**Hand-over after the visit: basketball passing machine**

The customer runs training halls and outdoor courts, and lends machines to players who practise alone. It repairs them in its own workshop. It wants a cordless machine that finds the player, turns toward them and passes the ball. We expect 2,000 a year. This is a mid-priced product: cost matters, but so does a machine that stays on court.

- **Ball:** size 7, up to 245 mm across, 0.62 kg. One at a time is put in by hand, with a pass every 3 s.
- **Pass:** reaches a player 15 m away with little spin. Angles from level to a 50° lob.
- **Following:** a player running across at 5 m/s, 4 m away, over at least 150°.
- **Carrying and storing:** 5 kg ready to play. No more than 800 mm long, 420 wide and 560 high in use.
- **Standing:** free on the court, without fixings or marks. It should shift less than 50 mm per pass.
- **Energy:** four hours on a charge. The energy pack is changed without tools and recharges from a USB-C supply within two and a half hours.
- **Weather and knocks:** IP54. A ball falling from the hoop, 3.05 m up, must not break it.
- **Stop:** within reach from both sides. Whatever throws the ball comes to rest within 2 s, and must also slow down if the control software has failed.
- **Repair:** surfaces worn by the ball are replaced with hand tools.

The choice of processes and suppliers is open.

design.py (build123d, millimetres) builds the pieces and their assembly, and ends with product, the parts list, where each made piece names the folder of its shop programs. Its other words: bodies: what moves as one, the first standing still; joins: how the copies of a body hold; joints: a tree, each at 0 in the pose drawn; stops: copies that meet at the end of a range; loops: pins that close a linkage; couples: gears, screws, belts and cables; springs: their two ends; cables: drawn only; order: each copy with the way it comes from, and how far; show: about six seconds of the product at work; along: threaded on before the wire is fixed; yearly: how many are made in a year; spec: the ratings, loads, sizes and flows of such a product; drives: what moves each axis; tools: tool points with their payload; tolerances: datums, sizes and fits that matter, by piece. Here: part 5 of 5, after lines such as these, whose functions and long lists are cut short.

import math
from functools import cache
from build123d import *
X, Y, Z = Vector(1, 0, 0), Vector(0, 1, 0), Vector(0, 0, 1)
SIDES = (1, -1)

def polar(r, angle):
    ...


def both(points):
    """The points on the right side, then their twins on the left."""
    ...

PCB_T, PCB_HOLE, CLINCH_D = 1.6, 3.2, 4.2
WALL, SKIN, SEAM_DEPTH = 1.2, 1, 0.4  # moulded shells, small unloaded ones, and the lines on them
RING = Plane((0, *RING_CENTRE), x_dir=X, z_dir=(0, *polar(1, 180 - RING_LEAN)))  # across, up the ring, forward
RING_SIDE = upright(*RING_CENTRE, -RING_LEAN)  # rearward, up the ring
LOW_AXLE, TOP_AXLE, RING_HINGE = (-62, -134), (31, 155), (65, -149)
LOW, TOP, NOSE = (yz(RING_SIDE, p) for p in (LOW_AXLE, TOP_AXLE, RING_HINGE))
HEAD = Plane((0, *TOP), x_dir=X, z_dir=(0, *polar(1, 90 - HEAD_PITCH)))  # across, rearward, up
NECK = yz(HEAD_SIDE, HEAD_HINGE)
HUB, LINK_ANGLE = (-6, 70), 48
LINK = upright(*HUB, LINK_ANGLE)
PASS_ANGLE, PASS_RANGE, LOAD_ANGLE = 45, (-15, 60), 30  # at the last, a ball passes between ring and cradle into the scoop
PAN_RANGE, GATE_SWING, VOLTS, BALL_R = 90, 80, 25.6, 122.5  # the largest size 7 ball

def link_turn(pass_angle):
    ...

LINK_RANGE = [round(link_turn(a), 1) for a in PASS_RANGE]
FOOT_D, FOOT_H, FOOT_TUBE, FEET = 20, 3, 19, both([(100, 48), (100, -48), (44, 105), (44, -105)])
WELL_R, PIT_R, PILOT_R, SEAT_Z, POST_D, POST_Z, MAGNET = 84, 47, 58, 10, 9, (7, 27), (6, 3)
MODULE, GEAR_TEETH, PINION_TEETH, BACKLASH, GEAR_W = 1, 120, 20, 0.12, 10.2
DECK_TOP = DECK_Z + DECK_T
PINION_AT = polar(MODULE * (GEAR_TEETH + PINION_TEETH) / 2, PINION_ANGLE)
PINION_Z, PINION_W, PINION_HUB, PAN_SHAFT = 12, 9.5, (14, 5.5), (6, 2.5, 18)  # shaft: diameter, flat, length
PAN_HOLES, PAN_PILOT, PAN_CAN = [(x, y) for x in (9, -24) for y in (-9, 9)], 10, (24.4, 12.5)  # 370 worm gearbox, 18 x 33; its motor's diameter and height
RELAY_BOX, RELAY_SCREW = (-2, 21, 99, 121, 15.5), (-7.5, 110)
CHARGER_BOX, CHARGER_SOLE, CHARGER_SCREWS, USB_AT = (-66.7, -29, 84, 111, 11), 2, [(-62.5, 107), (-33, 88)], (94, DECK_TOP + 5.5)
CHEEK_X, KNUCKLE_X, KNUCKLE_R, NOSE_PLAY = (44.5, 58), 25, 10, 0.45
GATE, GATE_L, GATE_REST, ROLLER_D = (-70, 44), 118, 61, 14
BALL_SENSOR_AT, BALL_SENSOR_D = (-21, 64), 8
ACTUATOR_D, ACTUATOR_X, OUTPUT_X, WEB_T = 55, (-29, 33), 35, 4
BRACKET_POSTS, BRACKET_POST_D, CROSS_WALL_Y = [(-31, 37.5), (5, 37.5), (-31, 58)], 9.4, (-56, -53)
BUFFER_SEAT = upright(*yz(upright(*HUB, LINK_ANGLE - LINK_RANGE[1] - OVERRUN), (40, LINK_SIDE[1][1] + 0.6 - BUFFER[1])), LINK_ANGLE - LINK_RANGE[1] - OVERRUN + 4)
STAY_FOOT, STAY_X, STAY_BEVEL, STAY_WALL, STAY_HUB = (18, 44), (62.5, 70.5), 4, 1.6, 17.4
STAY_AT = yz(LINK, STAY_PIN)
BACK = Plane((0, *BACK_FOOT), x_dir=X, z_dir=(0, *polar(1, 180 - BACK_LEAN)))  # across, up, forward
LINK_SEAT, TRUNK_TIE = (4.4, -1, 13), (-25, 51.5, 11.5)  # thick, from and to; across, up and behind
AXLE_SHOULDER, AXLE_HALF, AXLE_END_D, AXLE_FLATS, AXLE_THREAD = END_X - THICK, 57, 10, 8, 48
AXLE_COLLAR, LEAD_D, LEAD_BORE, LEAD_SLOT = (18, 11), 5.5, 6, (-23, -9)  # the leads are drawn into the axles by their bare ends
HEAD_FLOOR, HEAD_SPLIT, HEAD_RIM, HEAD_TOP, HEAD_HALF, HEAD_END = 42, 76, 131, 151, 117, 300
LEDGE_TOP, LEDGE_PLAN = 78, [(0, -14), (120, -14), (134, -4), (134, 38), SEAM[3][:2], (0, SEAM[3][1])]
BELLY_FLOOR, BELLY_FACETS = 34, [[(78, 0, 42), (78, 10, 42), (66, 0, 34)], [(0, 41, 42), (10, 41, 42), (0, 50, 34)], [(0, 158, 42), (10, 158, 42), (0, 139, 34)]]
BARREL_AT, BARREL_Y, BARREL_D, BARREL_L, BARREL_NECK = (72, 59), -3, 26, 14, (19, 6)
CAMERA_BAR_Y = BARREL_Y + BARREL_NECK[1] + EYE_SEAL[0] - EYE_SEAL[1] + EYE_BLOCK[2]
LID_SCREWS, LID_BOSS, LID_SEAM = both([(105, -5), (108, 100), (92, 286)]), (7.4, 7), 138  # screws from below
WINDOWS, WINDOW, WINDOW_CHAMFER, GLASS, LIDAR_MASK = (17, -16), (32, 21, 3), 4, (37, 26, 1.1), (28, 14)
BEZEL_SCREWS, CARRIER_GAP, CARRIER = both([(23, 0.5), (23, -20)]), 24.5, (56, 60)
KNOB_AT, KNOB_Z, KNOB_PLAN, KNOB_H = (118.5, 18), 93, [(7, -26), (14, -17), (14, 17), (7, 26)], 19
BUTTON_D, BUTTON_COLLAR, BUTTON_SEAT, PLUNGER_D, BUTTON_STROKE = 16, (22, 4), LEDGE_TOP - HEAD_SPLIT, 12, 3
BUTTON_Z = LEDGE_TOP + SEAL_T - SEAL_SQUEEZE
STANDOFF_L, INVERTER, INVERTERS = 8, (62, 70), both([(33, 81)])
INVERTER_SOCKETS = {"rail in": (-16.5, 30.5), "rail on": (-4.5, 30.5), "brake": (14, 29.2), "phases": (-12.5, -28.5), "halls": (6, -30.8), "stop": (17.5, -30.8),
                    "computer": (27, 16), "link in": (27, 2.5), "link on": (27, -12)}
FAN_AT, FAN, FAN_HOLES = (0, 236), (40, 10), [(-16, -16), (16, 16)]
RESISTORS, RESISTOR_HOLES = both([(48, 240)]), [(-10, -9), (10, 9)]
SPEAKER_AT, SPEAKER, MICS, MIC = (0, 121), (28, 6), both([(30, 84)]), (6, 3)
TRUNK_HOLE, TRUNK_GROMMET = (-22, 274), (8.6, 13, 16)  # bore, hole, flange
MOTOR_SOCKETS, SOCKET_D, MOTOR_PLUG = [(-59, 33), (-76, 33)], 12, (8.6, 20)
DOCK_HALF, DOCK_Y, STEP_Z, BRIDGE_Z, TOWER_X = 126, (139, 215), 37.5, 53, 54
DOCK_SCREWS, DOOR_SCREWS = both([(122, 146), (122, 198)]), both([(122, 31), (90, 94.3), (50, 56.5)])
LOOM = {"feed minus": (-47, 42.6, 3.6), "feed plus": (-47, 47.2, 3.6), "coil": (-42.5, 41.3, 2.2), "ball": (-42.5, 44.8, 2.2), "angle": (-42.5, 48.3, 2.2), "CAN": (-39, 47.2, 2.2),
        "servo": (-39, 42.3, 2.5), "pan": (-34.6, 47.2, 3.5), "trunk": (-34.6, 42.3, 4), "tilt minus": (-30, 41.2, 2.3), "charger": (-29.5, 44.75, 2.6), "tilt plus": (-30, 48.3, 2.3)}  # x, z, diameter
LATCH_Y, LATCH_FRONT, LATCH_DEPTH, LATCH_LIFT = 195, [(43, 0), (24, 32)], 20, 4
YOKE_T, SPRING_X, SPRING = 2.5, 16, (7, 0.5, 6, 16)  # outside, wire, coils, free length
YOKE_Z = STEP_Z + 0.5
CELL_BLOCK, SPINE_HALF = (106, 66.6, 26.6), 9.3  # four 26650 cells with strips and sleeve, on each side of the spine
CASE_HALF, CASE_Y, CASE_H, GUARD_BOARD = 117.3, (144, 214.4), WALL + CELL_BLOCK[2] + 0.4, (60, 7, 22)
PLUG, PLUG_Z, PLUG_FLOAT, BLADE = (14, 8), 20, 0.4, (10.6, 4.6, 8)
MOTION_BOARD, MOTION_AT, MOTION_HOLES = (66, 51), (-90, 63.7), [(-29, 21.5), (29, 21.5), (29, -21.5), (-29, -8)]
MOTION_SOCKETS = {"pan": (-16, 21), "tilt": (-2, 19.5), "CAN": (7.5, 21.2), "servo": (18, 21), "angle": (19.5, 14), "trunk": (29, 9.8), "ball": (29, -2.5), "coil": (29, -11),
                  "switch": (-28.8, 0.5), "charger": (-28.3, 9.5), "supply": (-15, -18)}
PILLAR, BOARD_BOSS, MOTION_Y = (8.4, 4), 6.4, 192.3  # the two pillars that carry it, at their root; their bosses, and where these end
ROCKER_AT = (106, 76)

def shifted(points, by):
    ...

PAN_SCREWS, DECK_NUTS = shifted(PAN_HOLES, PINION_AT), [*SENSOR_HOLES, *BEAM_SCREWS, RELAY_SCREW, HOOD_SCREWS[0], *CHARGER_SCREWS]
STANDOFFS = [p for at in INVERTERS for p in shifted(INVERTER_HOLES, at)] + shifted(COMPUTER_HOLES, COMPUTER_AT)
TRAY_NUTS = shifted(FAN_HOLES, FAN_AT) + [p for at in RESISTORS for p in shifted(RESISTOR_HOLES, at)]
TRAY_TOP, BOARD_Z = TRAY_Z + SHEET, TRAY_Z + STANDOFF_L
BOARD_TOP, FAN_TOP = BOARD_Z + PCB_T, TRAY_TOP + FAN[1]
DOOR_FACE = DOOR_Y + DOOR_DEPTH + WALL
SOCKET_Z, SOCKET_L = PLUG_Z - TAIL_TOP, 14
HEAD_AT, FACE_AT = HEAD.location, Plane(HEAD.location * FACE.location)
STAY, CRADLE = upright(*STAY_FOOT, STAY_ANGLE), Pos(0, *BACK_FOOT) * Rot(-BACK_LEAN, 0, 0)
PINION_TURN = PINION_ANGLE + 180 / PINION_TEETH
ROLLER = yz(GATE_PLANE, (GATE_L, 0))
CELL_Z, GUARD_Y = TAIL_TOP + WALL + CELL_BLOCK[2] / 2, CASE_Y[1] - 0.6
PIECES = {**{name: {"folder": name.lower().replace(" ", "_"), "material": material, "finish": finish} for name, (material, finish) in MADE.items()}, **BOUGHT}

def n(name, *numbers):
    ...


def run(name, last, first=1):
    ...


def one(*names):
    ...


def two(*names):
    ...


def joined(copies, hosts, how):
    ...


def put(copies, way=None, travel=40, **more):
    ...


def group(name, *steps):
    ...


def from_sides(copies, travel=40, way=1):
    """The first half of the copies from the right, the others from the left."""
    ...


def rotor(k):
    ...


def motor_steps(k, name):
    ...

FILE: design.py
def half_steps(k, side, out):
    pair, back = (2 * k - 1, 2 * k), -RING.z_dir
    return group(f"{side} half", put(one(f"{side} ring member")), put(n("Ring back plate", k), back), put(run("Back plate screw", 3 * k, 3 * k - 2), back), put(one(f"{side} ring liner"), -out),
                 put(one(f"{side} cover back"), out, 60), put(n("Cover screw", *pair), back, 70), put(one(f"{side} ring cover"), out), put(n("Ring grip", k), back),
                 put(n("Arm dowel", *pair), -out), put(n("Wheel arm", k) + n("Top bracket", k), -out), put(n("Arm screw", *pair) + n("Bracket screw", *pair), -out), put(n("Torque arm", k), -out),
                 put(n("Torque screw", k), -out), put(n("Torque nut", k), out))


def inside(plane, *point):
    return list(plane.from_local_coords(point))


def cable(d, *points, finish="black rubber"):
    """A cable through (body, corner) pairs. Its corners are rounded to three diameters, but for those next to a joint, where it swings freely."""
    legs, through = [Vector(b[1]) - Vector(a[1]) for a, b in zip(points, points[1:])], []
    for k, (body, corner) in enumerate(points):
        before, after = legs[max(k - 1, 0)].normalized(), legs[min(k, len(legs) - 1)].normalized()
        reach = 3 * d * math.tan(math.radians(before.get_angle(after)) / 2)
        fixed = reach > 0.5 and points[k - 1][0] == body == points[k + 1][0]
        stops = [(-reach, before), (reach, after)] if fixed else [(0, (before + after).normalized())]
        through += [[body, list(Vector(corner) + way * by), list(way)] for by, way in stops]
    return {"d": d, "finish": finish, "through": through}


def along(body, plane, *points):
    return [(body, inside(plane, *p)) for p in points]


def deck(*points):
    return along("deck", Plane.XY, *points)


def head(*points):
    return along("head", HEAD, *points)


def battery(*points):
    return along("battery", Plane.XY, *points)


def axle_way(axle):
    """From a stator into its hollow axle, and out at the left end."""
    w, u = axle
    return along("ring", RING_SIDE, (w + 7, u, -10), (w, u, -20), (w, u, -AXLE_HALF + 1))


def pair(d, apart, *points):
    """A red and a black lead side by side."""
    return [cable(d, *((body, Vector(p) + apart * s * 0.55 * d) for body, p in points), finish=f"{colour} rubber") for s, colour in zip(SIDES, ("red", "black"))]


def beside(points, across, over):
    """The same way, moved sideways within a bundle."""
    spots = [Vector(p) for _, p in points]
    ways = [spots[min(k + 1, len(spots) - 1)] - spots[max(k - 1, 0)] for k in range(len(spots))]
    return [(body, spot + X * across + way.cross(X).normalized() * over) for (body, _), spot, way in zip(points, spots, ways)]


def at_inverter(k, name, high=0, aside=0):
    """Over a socket of the right (0) or left (1) inverter."""
    x, y = shifted([INVERTER_SOCKETS[name]], INVERTERS[k])[0]
    return x + aside, y, BOARD_TOP + high


def between_inverters(start, end, high, aside=0):
    return head(at_inverter(*start, 0, aside), at_inverter(*start, high - aside, aside), at_inverter(*end, high - aside, -aside), at_inverter(*end, 0, -aside))


def brake_leads(k):
    """From an inverter's chopper, past the duct, to both ends of its resistor."""
    (x, y), s, z = RESISTORS[k], SIDES[k], TRAY_TOP + 8
    ways = [(s * 62, 140, 95), (s * 62, 200, 92), (s * 62, y + 34, 80), (x, y + 34, z), (x, y + 22, z)], [(x, 142, 95), (x, 200, 90), (x, y - 22, z + 1)]
    return [cable(2.3, *head(*(at_inverter(k, "brake", high, aside) for high in (0, 25)), *way), finish=f"{colour} rubber") for way, aside, colour in zip(ways, (2, -2), ("red", "black"))]


def at_motion_board(name, y, aside=0):
    across, up = MOTION_SOCKETS[name]
    return MOTION_AT[0] - across + aside, y, MOTION_AT[1] + up


def loom(name, *onward, socket=None, aside=0, finish="black rubber"):
    """From its plug on the motion board, in a lane of its own to its hole in the grommet, and on under the hood."""
    x, z, d = LOOM[name]
    lane = 206 + 0.88 * (x - LOOM["coil"][0])
    inside_dock = [at_motion_board(socket or name, y, aside) for y in (MOTION_TOP, lane)] + [(-66, lane, z), (x, lane, z), (x, 165, z)]
    return cable(d, *deck(*inside_dock), *onward, finish=finish)


def to_supply(name):
    x, z, _ = LOOM[name]
    return (x, MOTION_TOP + 7, z), (at_motion_board("supply", 0)[0] + 5, MOTION_TOP + 2.7, z)


def across_bridge(name, z, *onward):
    """From the motion board behind the latch into the right tower."""
    lane = DOOR_FACE - WALL - 1.8
    return deck(at_motion_board(name, MOTION_TOP), at_motion_board(name, lane), (-62, lane, z), (68, lane, z), *onward)


UP, AFT, FORE = HEAD.z_dir, HEAD.y_dir, FACE_AT.z_dir
MOTION_TOP, CHANNEL, POWER_D, PLUG_TOP = MOTION_Y + PCB_T, -9.6, 3.6, PLUG_Z + PLUG[1] / 2
PLUG_PLUS, PLUG_MINUS = both([(POWER_D, 140, PLUG_TOP)])
RELAY_LEFT, RELAY_TOP = RELAY_BOX[0], DECK_TOP + RELAY_BOX[4]
TRUNK_WAY = [*deck((-12, 88, 57), (-14, 46, 57), (-22, 32, 76), (-23, 14, 104)),  # a loop toward the axis: slack for the whole tilt
             *along("cradle", LINK, (56, 14, -25), (92, -12, -26)), *along("cradle", BACK, *((TRUNK_TIE[0], up, -TRUNK_TIE[2]) for up in (2, 60)), (-52, 98, -8), (-62, 122, -9), (-60, 146, -21)),
             *head((-46, 309, 22), (-28, 300, 39), *((TRUNK_HOLE[0], TRUNK_HOLE[1] + y, z) for y, z in ((1.4, 39), (-4.8, 104))), (-46, 200, 106))]

# Supply rails
#   Pack      two blocks of 4 LiFePO4 cells, 25.6 V, behind the protection board's 30 A trip and fuse, all in 2.5 mm2: blade connector, drive relay, motion board
#   Wheels    25.6 V, 26 A peak, behind the drive relay, in 2.5 mm2: both inverters (13 A each), and nothing else, so a coasting wheel can feed no other drive.
#             Each inverter precharges its capacitors from the closed stop loop through 470 ohm; the controller closes the relay once both report 23 V, after a second
#   Motion    25.6 V, 10 A fuse and a transistor switch on the motion board, in 1 mm2: elevation actuator (8 A peak), pan bridge (1 A), the servo's 6 V converter (3 A).
#             The controller never asks for these peaks while the wheels speed up
#   Logic     25.6 V, 1.5 A, behind a 2 A fuse and the power switch: computer, stop loop with the relay's coil, and the boards' converters (12, 5 and 3.3 V);
#             the computer gives its own 5 V to lidar, cameras, fan, speaker and microphones
#   Charger   29.2 V, 2.2 A, into the pack through a 4 A fuse on the motion board
# Stop loop: motion board (its controller can open it too), trunk, left inverter, left button, right inverter, right button, end plug, and back past both inverters.
#   When it opens or loses its supply (power switch, fuse), without any software: the relay drops, the motion rail goes off and the elevation brake falls in,
#   and 40 ms later each inverter's chopper, which the wheels' own voltage holds on, puts its resistor across the rail: 8,000 to 1,000 rpm in 3 s.
#   All three controllers read it. After a button the gate drivers stay awake for 2 s, and the inverters brake at 13 A to a standstill in 1.5 s.
#   Should the relay ever weld, the two resistors draw 40 A and trip the pack
# Loads
#   Hub motors, with Hall sensors and thermistor: one inverter each, by the motor leads (3 x 1 mm2 and 6 x 0.08); brake resistors: one on each inverter's chopper
#   Pan gearmotor with its encoder, elevation actuator with its own driver and brake, servo, ball and angle sensors: the motion board, by the looms under the hood
#   Computer: logic rail and CAN from the left inverter
CABLES = [
    # battery plug to relay, and both on to the motion board
    cable(POWER_D, *deck(PLUG_PLUS, (*PLUG_PLUS[:2], 39), (PLUG_PLUS[0], RELAY_BOX[3], 39)), finish="red rubber"),
    cable(POWER_D, *deck((RELAY_LEFT, 117, 41), (-24, 124, 52), (LOOM["feed plus"][0], 142, LOOM["feed plus"][1]), *to_supply("feed plus")), finish="red rubber"),
    cable(POWER_D, *deck(PLUG_MINUS, (*PLUG_MINUS[:2], 43), (LOOM["feed minus"][0], 140, 43), *to_supply("feed minus"))),
    # trunk, to the left inverter: the wheels' rail, and one lead with logic rail, CAN and stop loop
    cable(POWER_D, *deck((12, 116, RELAY_TOP), (4, 102, 55)), *beside(TRUNK_WAY, 2, 1.2), *head(*(at_inverter(1, "rail in", high, 2.5) for high in (33, 0))), finish="red rubber"),
    cable(POWER_D, *deck(PLUG_MINUS, (*PLUG_MINUS[:2], 48)), *beside(TRUNK_WAY, -2, 1.2), *head(*(at_inverter(1, "rail in", high, -2.5) for high in (33, 0)))),
    loom("trunk", *deck((-34.6, 140, 47), (-28, 116, 53)), *beside(TRUNK_WAY, 0, -2), *head((-38, 140, 110), *(at_inverter(1, "link in", high) for high in (38, 0)))),
    # relay coil, pan motor, elevation actuator, gate servo, ball sensor, angle sensor
    loom("coil", *deck((-42.5, 126, 41), (-32, 108, 50), (-20, 104, 49), (RELAY_LEFT, 104, 41))),
    loom("pan", *deck((-36, 136, 50), (PINION_AT[0] - 66, 104, 48), (PINION_AT[0] - 66, PINION_AT[1] + 10.5, DECK_TOP + PAN_CAN[1]))),
    *(loom(f"tilt {pole}", *deck((-30, 138, z + 4), (-24, 122, 51 + z / 20), (x, 92, 55), (x, 50, 55), (x, 36, HUB[1]), (x, HUB[0] + ACTUATOR_D / 2, HUB[1])), socket="tilt", aside=s * 2, finish=f"{colour} rubber")
      for pole, colour, s, x in (("plus", "red", 1, 8), ("minus", "black", -1, 11)) for z in [LOOM[f"tilt {pole}"][1]]),
    loom("CAN", *deck((-39, 124, 53), (14, 92, 58), (14, 50, 55), (14, 36, HUB[1]), (14, HUB[0] + ACTUATOR_D / 2, HUB[1]))),
    loom("servo", *deck((-39, 126, 50), (-21, 100, 54), (-21, 50, 54), (-14, 22, 37), (-14, -14, 33), (-14, GATE[0] + 30, 32.6), (-14, GATE[0] + 24, GATE[1] - 10))),
    loom("ball", *deck((-42.5, 124, 51), (-4, 94, 54), (-4, 50, 54), (-17, 22, 37), (-17, -16, 37), (-19, -30.5, 53), (BALL_SENSOR_AT[0], -38, BALL_SENSOR_AT[1]), (BALL_SENSOR_AT[0], CROSS_WALL_Y[1] + 6, BALL_SENSOR_AT[1]))),
    loom("angle", *deck((-42.5, 124, 54), (-1, 94, 54), (-1, 50, 54), (-6, 26, DECK_TOP + 3.3), (-6, 11.5, DECK_TOP + 3.3))),
    # power switch and charger
    *pair(1.5, Z, *across_bridge("switch", 46.5, (84, 200, 70), (ROCKER_AT[0] - 3.9, DOOR_FACE - 14, ROCKER_AT[1]))),
    loom("charger", *deck((-30, 138, 44), (-36, 124, 35.5), (-36, CHARGER_BOX[3], 35.5))),
    # hub motors to their plugs under the head, and the sockets to the inverters
    cable(LEAD_D, *axle_way(LOW_AXLE), *along("ring", RING_SIDE, (*LOW_AXLE, -76), (-24, -168, -84), (44, -168, -90)),
          *along("ring", RING, (-69.2, -141.7, -44), (-69.2, -141.7, CHANNEL), (-143, -70.5, CHANNEL), (-143, 64, CHANNEL), (-76, 134, CHANNEL), (-66, 132, -44)),
          *head(*((*MOTOR_SOCKETS[0], z) for z in (2, 16, HEAD_FLOOR + 7 - MOTOR_PLUG[1])))),
    cable(LEAD_D, *axle_way(TOP_AXLE), *head((-AXLE_HALF - 1, 0, 0), (MOTOR_SOCKETS[1][0], 0, 0), *((*MOTOR_SOCKETS[1], z) for z in (0, HEAD_FLOOR + 7 - MOTOR_PLUG[1])))),
    *(cable(d, *head((x + dx, y + dy, HEAD_FLOOR + 12), (x + dx, y + dy, top[k]), at_inverter(k, name, top[k] - BOARD_TOP), at_inverter(k, name)))
      for name, d, dx, dy, top in (("phases", 4.5, 0, 0, (108, 87)), ("halls", 2, 3, -2, (96, 82))) for k, (x, y) in enumerate(MOTOR_SOCKETS)),
    # in the head: rail and link between the inverters, end plug, brake resistors, computer, optics, stop buttons, microphones, speaker, fan
    *(cable(POWER_D, *between_inverters((1, "rail on"), (0, "rail in"), 31, s * 2.5), finish=f"{colour} rubber") for s, colour in zip(SIDES, ("red", "black"))),
    cable(3, *between_inverters((1, "link on"), (0, "link in"), 22)),
    cable(1, *head(*(shifted([at_inverter(0, "link on", high)], (0, y))[0] for y, high in ((-3.5, 0), (-3.5, 12), (3.5, 12), (3.5, 0))))),  # closes the stop loop, and 120 ohm across CAN
    *(lead for k in (0, 1) for lead in brake_leads(k)),
    cable(2.5, *head(at_inverter(1, "computer"), at_inverter(1, "computer", 20), (-28, 136, 92), (-28, 136, BOARD_Z + 8))),
    *(cable(2, *along("head", FACE_AT, (0, u, -CARRIER_GAP), (0, u, -CARRIER_GAP - 14)), *head((x, 20, 116), (x, 136, 116), (x, 136, BOARD_Z + 8))) for u, x in zip(WINDOWS, (-4, 4))),
    *(cable(2, *head((s * BARREL_AT[0], CAMERA_BAR_Y, BARREL_AT[1]), (s * BARREL_AT[0], 22, BARREL_AT[1]), (s * 62, 22, 113), (s * 12, 136, 113), (s * 12, 136, BOARD_Z + 8))) for s in SIDES),
    *(lead for k, s in enumerate(SIDES) for lead in pair(1.5, AFT, *head((s * KNOB_AT[0], KNOB_AT[1], BUTTON_Z - 15), (s * 116, KNOB_AT[1] + 4, 57), (s * 86, 46, 62), (s * 68, 50, 88), at_inverter(k, "stop", 18), at_inverter(k, "stop")))),
    *(lead for x, y in MICS for lead in pair(1, X, *head((x, y, BELLY_FLOOR + WALL + MIC[1]), (x, 100, 50), (x * 0.7, 125, 54), (x * 0.7, 125, 86), (x * 0.7, 136, 86), (x * 0.7, 136, BOARD_Z + 8)))),
    *pair(1.2, X, *head((*SPEAKER_AT, BELLY_FLOOR + WALL + SPEAKER[1]), (8, 125, 58), (8, 125, 86), (8, 136, 86), (8, 136, BOARD_Z + 8))),
    *pair(1.2, AFT, *head((FAN_AT[0] - FAN[0] / 2, FAN_AT[1] - 12, TRAY_TOP + 4), (-38, 218, TRAY_TOP + 4), (-38, 214, 82), (-38, 204, 82), (-38, 204, BOARD_TOP))),
    # in the battery: plus to the socket, the link between the blocks, minus through the protection board, and each block's taps and thermistor
    cable(POWER_D, *battery((SPINE_HALF + 0.2, 184, CELL_Z), (POWER_D, 172, PLUG_Z), (POWER_D, CASE_Y[0] + SOCKET_L, PLUG_Z)), finish="red rubber"),
    cable(POWER_D, *battery(*both([(SPINE_HALF + 1.4, 166, 26)]))),
    cable(POWER_D, *battery((-SPINE_HALF - 0.2, 190, CELL_Z), (-POWER_D, 202, PLUG_Z), (-POWER_D, GUARD_Y, PLUG_Z))),
    cable(POWER_D, *battery((POWER_D, GUARD_Y, 14), (0, 186, 14), (-POWER_D, 170, PLUG_Z), (-POWER_D, CASE_Y[0] + SOCKET_L, PLUG_Z))),
    *(cable(2.5, *battery((s * (SPINE_HALF + 1.4), 198, 26), (s * 5, 206, 26), (s * 5, GUARD_Y, 26))) for s in SIDES)]

FRAMES, STAYS, MEMBERS, LINERS, COVERS, COVER_BACKS = (one(f"Right {name}", f"Left {name}") for name in ("scoop frame", "stay", "ring member", "ring liner", "ring cover", "cover back"))
ORDER = [
    group("bearing", put("Ring gear-1"), put(one("Slew outer ring", "Slew inner ring"), -Z), put("Spigot-1", Z), put(two("Spigot dowel"), Z)),
    group("gate", put("Gate arm-1"), put("Gate roller-1", -X), put("Roller screw-1", -X), put("Roller nut-1", X)),
    group("hub", put("Drive hub-1"), put(run("Hub dowel", 3), X)),
    group("actuator", put(one("Tilt actuator", "Tilt output")), put("@hub", X), put("Lattice link-1", X), put(run("Link screw", 6), X)),
    group("drive", put("Drive bracket-1"), put(run("Drive insert", 3), -X), put("Ball sensor-1", Y, 15), put(one("Gate servo", "Gate horn"), X), put(run("Servo screw", 4), X), put("@gate", X),
          put(run("Horn screw", 4), X), put("@actuator", X, 80), put(two("Actuator dowel") + run("Actuator screw", 4), -X)),
    *(group(f"scoop half {k}", put(frame), put(n("Scoop insert", 2 * k - 1, 2 * k), -Z), put(n("Recoil buffer", k), BUFFER_SEAT.y_dir), put(n("Pivot bush", k, k + 2), X * s))
      for k, frame, s in zip((1, 2), FRAMES, SIDES)),
    group("scoop", put("@scoop half 2"), put("@drive", X, 100), put(run("Drive screw", 3), -X), put("Nose block-1", X), put("@scoop half 1", X, 70), put(two("Spine screw"), X), *from_sides(two("Nose screw")),
          put(two("Keel glide"), -Z)),
    group("base", put("Base-1"), put(run("Foot", len(FEET)), -Z), put("Magnet post-1", Z), put("Post screw-1", -Z), put("Angle magnet-1", Z)),
    *motor_steps(1, "lower motor"), *motor_steps(2, "upper motor"), half_steps(1, "Right", X), half_steps(2, "Left", -X),
    *(group(f"ear {k}", put(n("Head ear", k)), put(n("Ear bush", k), X * s), put(n("Ear insert", 2 * k - 1, 2 * k), UP)) for k, s in zip((1, 2), SIDES)),
    *(group(f"neck ear {k}", put(n("Neck ear", k)), put(n("Pivot bush", k + 4), X * s), put(n("Ear insert", 2 * k + 3, 2 * k + 4), UP)) for k, s in zip((1, 2), SIDES)),
    group("eyes", put("Camera bar-1"), put(two("Stereo camera"), -AFT), put(run("Eye screw", 4), AFT), put(two("Camera seal"), -AFT)),
    group("optics", put("Sensor carrier-1"), put(one("Lidar", "Main camera"), FORE), put(run("Optic screw", 4), -FORE)),
    group("bezel", put("Bezel-1"), put(two("Window") + run("Bezel insert", 4), -FORE)),
    group("tray", put("Head tray-1"), put(run("Standoff", len(STANDOFFS)) + run("Tray nut", len(TRAY_NUTS)), -UP), put(two("Inverter board", "Brake resistor") + one("Computer", "Fan"), UP),
          put("Air duct-1", UP), put(run("Board screw", len(STANDOFFS)) + two("Fan screw") + run("Resistor screw", 4), UP)),
    group("lid", put("Head waist-1"), put(run("Lid insert", len(LID_SCREWS)), -UP), put("Head lid-1", UP), put("@bezel", FORE), put(run("Carrier spacer", 4), -FORE), put("@optics", path=[list(FORE * -30), list(UP * -90)]),
          put(run("Bezel screw", 4), path=[list(FORE * -45), list(UP * -90)]), put(two("Stop switch seal"), UP), put(two("Stop switch", "Stop plunger"), UP, 60),
          put(two("Stop switch nut"), -UP), put(two("Stop knob"), UP)),
    group("head", put("Head tub-1"), put("@neck ear 1", -UP), put("@neck ear 2", -UP), put(run("Ear screw", 8, 5), UP), put(two("Camera barrel"), -AFT, 80), put(two("Bar insert"), UP),
          put("@eyes", path=[list(AFT * 17), list(UP * 60)]), put(two("Bar screw"), UP), put(two("Motor socket"), -UP), put(one("Speaker", "Trunk grommet", "Lid gasket") + two("Microphone", "Filter mat"), UP),
          put("@tray", UP, 90), put(run("Tray screw", 4), UP)),
    group("ring", put("@upper motor"), put("@ear 1", X), put("@ear 2", -X), put("@head", UP, 80), put(run("Ear screw", 4), UP), put("@Right half", X, 100), put("Axle nut-3", X),
          put("@lower motor", -X, 80), put("Axle nut-1", X), put("@Left half", -X, 100), put(n("Axle nut", 2, 4), -X), put("Lead grommet-1", -RING.z_dir), put(two("Motor plug"), -UP, 25)),
    group("battery", put("Battery case-1"), put(two("Cell block") + one("Protection board", "Battery socket"), Z), put("Battery lid-1", Z)),
    group("yoke", put("Latch yoke-1"), put(two("Latch spring"), Z)),
    group("door", put("Dock door-1"), put("Door gasket-1", -Y), put("Power switch-1", Y)),
    group("dock", put("Dock-1"), put(run("Dock insert", 4), -Z), put(run("Dock insert", 7, 5), Z), put("Dock plug-1", -Y), put("Dock towers-1", Z), put("Loom grommet-1", -Y),
          put("Motion board-1", Y, 45), put(run("Module screw", 4), Y)),
    put("Deck plate-1"), put(run("Deck nut", 6), Z), put(run("Deck nut", 6 + len(DECK_NUTS), 7) + two("Skid pad"), -Z), put("Battery rail-1", Z), put("@dock", Z), put(run("Dock screw", 4), -Z),
    put(one("Pan gearmotor", "Pan shaft"), Z), put(run("Pan motor screw", 4), -Z), put(one("Right tail beam", "Left tail beam"), Z), put(run("Beam screw", 8), Z),
    put(one("Drive relay", "Charger"), Z), put(one("Relay screw") + two("Charger screw"), Z), put("Pinion-1", -Z),
    put("Pinion set screw-1", (*polar(1, PINION_TURN), 0), 10), put("Deck skirt-1", -Z), put(run("Skirt screw", 5), Z), put("Angle sensor-1", Z), put(two("Angle sensor screw"), Z),
    put("@scoop", Z), put(run("Scoop bolt", 4), -Z), put("Deck hood-1", Z), put(two("Hood screw"), Z), put("Socket cap-1", -X, 10),
    put("@bearing", -Z), put("Clamp ring-1", -Z), put(run("Spigot screw", 6), -Z),
    put("@base", -Z), put(run("Gear screw", 6), -Z), put("Lattice link-2", LINK.x_dir, 70), put("Hub nut-1", Z, 50),
    *from_sides(two("Hub screw")), put("Cradle frame-1", LINK.x_dir, 80), *from_sides(run("Cradle dowel", 4)), *from_sides(two("Cradle bolt")), *from_sides(two("Cradle nut"), 10, -1),
    *from_sides(n("Stay screw", 2, 4)), *from_sides(STAYS), *from_sides(two("Stay washer")), *from_sides(two("Stay spring washer")), *from_sides(n("Stay screw", 1, 3)),
    *(put(n("Stay nut", k), path=[[-10.5 * s, 0, 0], [0, 14, 0], [0, 15, 40], [0, 45, 0]]) for k, s in zip((1, 2), SIDES)),
    *(put(n("Stay nut", k), path=[[-10.5 * s, 0, 0], [0, 60, 0]]) for k, s in zip((3, 4), SIDES)), put("@ring", Z, 400), put(one("Nose pin", "Head pin"), X, 150), put(two("E-clip"), -Y, 14),
    put("@lid", UP, 90), *(put(run("Lid screw", last, last - 2), path=[list(UP * -45), list(X * 60 * s)]) for last, s in zip((3, 6), SIDES)),
    put("@battery", Y, 115), put("Battery latch-1", Z, 55), put("@yoke", Y), put("Yoke screw-1", Y), put("@door", Y), put(run("Door screw", len(DOOR_SCREWS)), Y)]


def hinge(name, body, moves, at, axis=X, **more):
    return {"name": name, "type": "hinge", "on": body, "moves": moves, "at": [0, *at] if len(at) == 2 else list(at), "axis": list(axis), **more}


def slide(name, body, moves, at, axis, stroke, **more):
    return {"name": name, "type": "slide", "on": body, "moves": moves, "at": list(at), "axis": list(axis), "range": [0, stroke], **more}


SPIN = 2880
product = {
    "name": "Basketball passing machine",
    "yearly": 2000,
    "pieces": PIECES,
    "bodies": {
        "base": one("Base", "Magnet post", "Post screw", "Angle magnet", "Ring gear", "Slew outer ring") + run("Foot", len(FEET)) + run("Gear screw", 6),
        "deck": one("Slew inner ring", "Spigot", "Clamp ring", "Deck plate", "Right tail beam", "Left tail beam", "Deck hood", "Deck skirt", "Pan gearmotor", "Angle sensor", "Nose block", "Drive bracket", "Gate servo", "Ball sensor",
                    "Tilt actuator", "Battery rail", "Dock", "Dock towers", "Dock plug", "Loom grommet", "Motion board", "Drive relay", "Relay screw", "Charger", "Dock door", "Door gasket", "Socket cap", "Power switch")
        + FRAMES + two("Skid pad", "Keel glide", "Recoil buffer", "Latch spring", "Nose screw", "Spine screw", "Angle sensor screw", "Stay nut", "Stay washer", "Stay spring washer",
                       "Spigot dowel", "Actuator dowel", "Hood screw", "Charger screw")
        + run("Spigot screw", 6) + run("Deck nut", 6 + len(DECK_NUTS)) + run("Skirt screw", 5) + run("Module screw", 4) + run("Beam screw", 8) + run("Dock insert", 7) + run("Door screw", len(DOOR_SCREWS))
        + [copy for name in ("Servo screw", "Actuator screw", "Pan motor screw", "Scoop insert", "Scoop bolt", "Pivot bush", "Dock screw") for copy in run(name, 4)]
        + run("Drive insert", 3) + run("Drive screw", 3) + n("Stay screw", 1, 3),
        "pinion": one("Pan shaft", "Pinion", "Pinion set screw"),
        "cradle": one("Cradle frame", "Drive hub", "Tilt output", "Hub nut", "Head pin") + two("Lattice link", "Hub screw", "Cradle nut", "Cradle bolt")
        + run("Link screw", 6) + run("Hub dowel", 3) + n("Stay nut", 3, 4) + run("Cradle dowel", 4) + n("Stay screw", 2, 4) + n("E-clip", 2),
        "right stay": STAYS[:1], "left stay": STAYS[1:],
        "ring": MEMBERS + LINERS + COVERS + COVER_BACKS + one("Nose pin", "E-clip", "Lead grommet")
        + two("Ring back plate", "Ring grip", "Wheel arm", "Torque arm", "Torque screw", "Torque nut", "Top bracket", "Axle", "Stator", "Preload washer", "Hub spacer")
        + [copy for name in ("Cover screw", "Arm screw", "Arm dowel", "Bracket screw", "Wheel bearing inner ring", "Axle nut") for copy in run(name, 4)] + run("Back plate screw", 6),
        "lower wheel": rotor(1), "upper wheel": rotor(2),
        "head": one("Head tub", "Camera bar", "Air duct", "Head waist", "Head lid", "Lid gasket", "Bezel", "Sensor carrier", "Lidar", "Main camera", "Speaker", "Head tray", "Computer", "Fan", "Trunk grommet")
        + two("Head ear", "Ear bush", "Window", "Stereo camera", "Neck ear", "Camera barrel", "Stop switch", "Stop switch seal", "Stop switch nut", "Microphone", "Inverter board", "Fan screw", "Brake resistor",
              "Motor socket", "Motor plug", "Filter mat", "Bar insert", "Bar screw", "Camera seal") + n("Pivot bush", 5, 6)
        + [copy for name in ("Carrier spacer", "Bezel screw", "Bezel insert", "Eye screw", "Optic screw", "Tray screw", "Resistor screw") for copy in run(name, 4)] + run("Tray nut", len(TRAY_NUTS))
        + run("Ear insert", 8) + run("Ear screw", 8) + run("Lid insert", len(LID_SCREWS)) + run("Lid screw", len(LID_SCREWS)) + run("Standoff", len(STANDOFFS)) + run("Board screw", len(STANDOFFS)),
        "right stop": n("Stop plunger", 1) + n("Stop knob", 1), "left stop": n("Stop plunger", 2) + n("Stop knob", 2),
        "gate": one("Gate horn", "Gate arm", "Roller screw", "Roller nut") + run("Horn screw", 4), "roller": one("Gate roller"),
        "latch": one("Battery latch", "Latch yoke", "Yoke screw"),
        "battery": one("Battery case", "Battery lid", "Protection board", "Battery socket") + two("Cell block")},
    # The brass inserts are melted in, not pressed cold, and the grommets are squeezed through their holes, not snapped
    # All metal threads without a nylon-insert nut go in with threadlocker, which is not listed as glue
    "joins": [
        *joined(run("Foot", len(FEET)), one("Base"), "glue"), ["Angle magnet-1", "Magnet post-1", "glue"], *joined(two("Skid pad"), one("Deck plate"), "glue"),
        *joined(run("Deck nut", 6 + len(DECK_NUTS)), one("Deck plate"), "press"), *joined(run("Tray nut", len(TRAY_NUTS)) + run("Standoff", len(STANDOFFS)), one("Head tray"), "press"),
        *joined(run("Scoop insert", 4), FRAMES, "press"), *joined(n("Pivot bush", 1, 3, 2, 4), FRAMES, "press"), *joined(two("Recoil buffer"), FRAMES, "glue"),
        *joined(two("Keel glide"), FRAMES, "glue"),
        ["Ball sensor-1", "Drive bracket-1", "glue"], *joined(two("Actuator dowel") + run("Drive insert", 3), one("Drive bracket"), "press"), ["Battery rail-1", "Deck plate-1", "glue"],
        *joined(run("Cradle dowel", 4), one("Cradle frame"), "press"), *joined(n("Pivot bush", 5, 6), two("Neck ear"), "press"), *joined(two("Spigot dowel"), one("Spigot"), "press"),
        *joined(run("Hub dowel", 3), one("Drive hub"), "press"), ["Slew outer ring-1", "Ring gear-1", "press"],
        *joined(run("Ear insert", 8), two("Head ear", "Neck ear"), "press"), *joined(two("Ear bush"), two("Head ear"), "press"), *joined(run("Lid insert", len(LID_SCREWS)), one("Head waist"), "press"),
        *joined(run("Dock insert", 7), one("Dock"), "press"), ["Dock towers-1", "Dock-1", "glue"], ["Loom grommet-1", "Dock towers-1", "press"],
        ["Power switch-1", "Dock door-1", "snap"], ["Door gasket-1", "Dock door-1", "glue"], ["Socket cap-1", "Deck hood-1", "press"],
        *joined(COVERS, COVER_BACKS, "glue"), *joined(two("Ring grip"), COVERS, "glue"), *joined(two("Ring grip"), COVER_BACKS, "glue"),
        *joined(LINERS, MEMBERS, "glue"), *joined(two("Ring back plate"), MEMBERS, "glue"), *joined(run("Arm dowel", 4), MEMBERS, "press"), *joined(two("Stator"), two("Axle"), "glue"),
        *joined(two("Tread"), two("Wheel rim"), "overmould"), *joined(two("Magnet sleeve"), n("Motor cap", 1, 3), "press"), *joined(two("Magnet ring"), two("Magnet sleeve"), "glue"),
        *joined(run("Wheel bearing outer ring", 4), run("Motor cap", 4), "press"), *joined(two("Window") + one("Head waist", "Head lid"), one("Bezel"), "glue"), ["Head lid-1", "Head waist-1", "glue"],
        *joined(run("Bezel insert", 4), one("Bezel"), "press"),
        *joined(two("Camera barrel", "Microphone") + one("Speaker", "Lid gasket"), one("Head tub"), "glue"), *joined(two("Filter mat", "Bar insert"), one("Head tub"), "press"),
        *joined(two("Stop knob"), two("Stop plunger"), "glue"), *joined(two("Motor plug"), two("Motor socket"), "press"),
        *joined(one("Protection board", "Battery socket", "Battery lid") + two("Cell block"), one("Battery case"), "glue"), *joined(one("Trunk grommet") + two("Motor socket"), one("Head tub"), "snap"),
        ["Lead grommet-1", "Ring back plate-2", "snap"]],
    "joints": [
        hinge("pan", "base", "deck", (0, 0, SEAT_Z), Z, range=[-PAN_RANGE, PAN_RANGE]),
        hinge("pan pinion", "deck", "pinion", (*PINION_AT, PINION_Z), Z),
        # Pass angles of -15 to 60 degrees. On a flat floor the controller stops at 25, with the lower wheel 18 clear; lower passes need the edge of a platform.
        # It aims, pans and waits at 45 or less, where both treads are 20 or more from the ball in its dish; it goes steeper only as part of a commanded pass.
        hinge("elevation", "deck", "cradle", HUB, -X, range=LINK_RANGE),
        hinge("ring tilt", "deck", "ring", NOSE, -X), hinge("head level", "ring", "head", TOP),
        hinge("right stay", "deck", "right stay", (CHEEK_X[1], *STAY_FOOT)), hinge("left stay", "deck", "left stay", (-CHEEK_X[1], *STAY_FOOT)),
        hinge("lower wheel", "ring", "lower wheel", LOW), hinge("upper wheel", "ring", "upper wheel", TOP, -X),
        hinge("gate", "deck", "gate", GATE, range=[0, GATE_SWING]), hinge("gate roller", "gate", "roller", ROLLER),
        slide("right stop", "head", "right stop", inside(HEAD, *KNOB_AT, LEDGE_TOP), -UP, BUTTON_STROKE, holds_by=["Stop plunger-1", "Stop switch-1"]),
        slide("left stop", "head", "left stop", inside(HEAD, -KNOB_AT[0], KNOB_AT[1], LEDGE_TOP), -UP, BUTTON_STROKE, holds_by=["Stop plunger-2", "Stop switch-2"]),
        slide("latch", "deck", "latch", (0, LATCH_Y, BRIDGE_Z), Z, LATCH_LIFT),
        slide("battery", "deck", "battery", (0, CASE_Y[0], PLUG_Z), Y, 80, comes_out=True, after={"latch": LATCH_LIFT})],
    "stops": [{"joint": "latch", "at": 0, "between": ["Battery latch-1", "Dock towers-1"]}, {"joint": "latch", "at": LATCH_LIFT, "between": ["Latch yoke-1", "Dock towers-1"]},
              {"joint": "battery", "at": 0, "between": ["Battery case-1", "Dock-1"]}],
    "loops": [{"between": ["head", "cradle"], "at": [0, *NECK], "axis": list(X)},
              *({"between": [stay, "cradle"], "type": "slot", "at": [s * sum(STAY_X) / 2, *STAY_AT], "axis": list(X), "along": list(STAY.x_dir)} for stay, s in (("right stay", 1), ("left stay", -1)))],
    "couples": [{"follows": "pan pinion", "drive": "pan", "ratio": GEAR_TEETH / PINION_TEETH, "between": ["Pinion-1", "Ring gear-1"]}],
    "springs": [{"copy": f"Latch spring-{k}", "from": ["latch", [s * SPRING_X, LATCH_Y, YOKE_Z + YOKE_T]], "to": ["deck", [s * SPRING_X, LATCH_Y, BRIDGE_Z - WALL]]} for k, s in zip((1, 2), SIDES)],
    # The elevation actuator stays unbraked during a pass and gives way to the recoil: 8 degrees at most, of the 11 that are free before the buffers.
    # Standing free it slides back some 150 at a full pass of 25 degrees, and 30 at 45; the cameras aim each pass anew, and flat passes want the base bolted down
    "drives": [{"joint": "pan", "by": one("Pan gearmotor", "Pan shaft"), "rated": 2, "peak": 5, "speed": 90},
               {"joint": "elevation", "by": one("Tilt actuator", "Tilt output"), "rated": 10, "peak": 24, "speed": 180, "brake": True},
               *({"joint": joint, "by": n("Stator", k) + n("Magnet ring", k), "rated": 0.2, "peak": 0.35, "speed": 48000} for k, joint in ((1, "lower wheel"), (2, "upper wheel"))),
               {"joint": "gate", "by": one("Gate servo", "Gate horn"), "rated": 1, "peak": 2, "speed": 360}],
    "tools": [{"on": "Wheel arm-1", "at": [0, (LOW[0] + TOP[0]) / 2, (LOW[1] + TOP[1]) / 2], "payload_kg": 0.62}],
    "tolerances": {"together": [["Drive hub", "Lattice link"], ["Spigot", "Deck plate"], ["Right ring member", "Wheel arm"], ["Left ring member", "Wheel arm"], ["Cradle frame", "Lattice link"]]},
    "cables": CABLES,
    "order": ORDER,

    "show": [{"move": {"elevation": round(link_turn(LOAD_ANGLE)), "lower wheel": SPIN / 8, "upper wheel": SPIN / 8}, "seconds": 0.7},
             {"move": {"pan": -45, "elevation": 0, "lower wheel": SPIN / 3, "upper wheel": SPIN / 3}, "seconds": 1.1},
             {"move": {"elevation": round(link_turn(PASS_RANGE[1])), "lower wheel": SPIN * 0.4, "upper wheel": SPIN * 0.4}, "seconds": 0.4},
             {"move": {"gate": GATE_SWING, "lower wheel": SPIN / 2, "upper wheel": SPIN / 2}, "seconds": 0.6, "steady": True},
             {"move": {"gate": 0, "pan": 50, "elevation": round(link_turn(LOAD_ANGLE)), "lower wheel": SPIN, "upper wheel": SPIN}, "seconds": 1.7},
             {"move": {"gate": GATE_SWING, "lower wheel": SPIN * 1.25, "upper wheel": SPIN * 1.25}, "seconds": 0.6, "steady": True},
             {"move": {"gate": 0, "pan": 0, "elevation": 0, "lower wheel": SPIN * 1.5, "upper wheel": SPIN * 1.5}, "seconds": 1.3}],
    "spec": {"grams": 5000, "volts": VOLTS, "run_hours": 4, "ip": 54}}
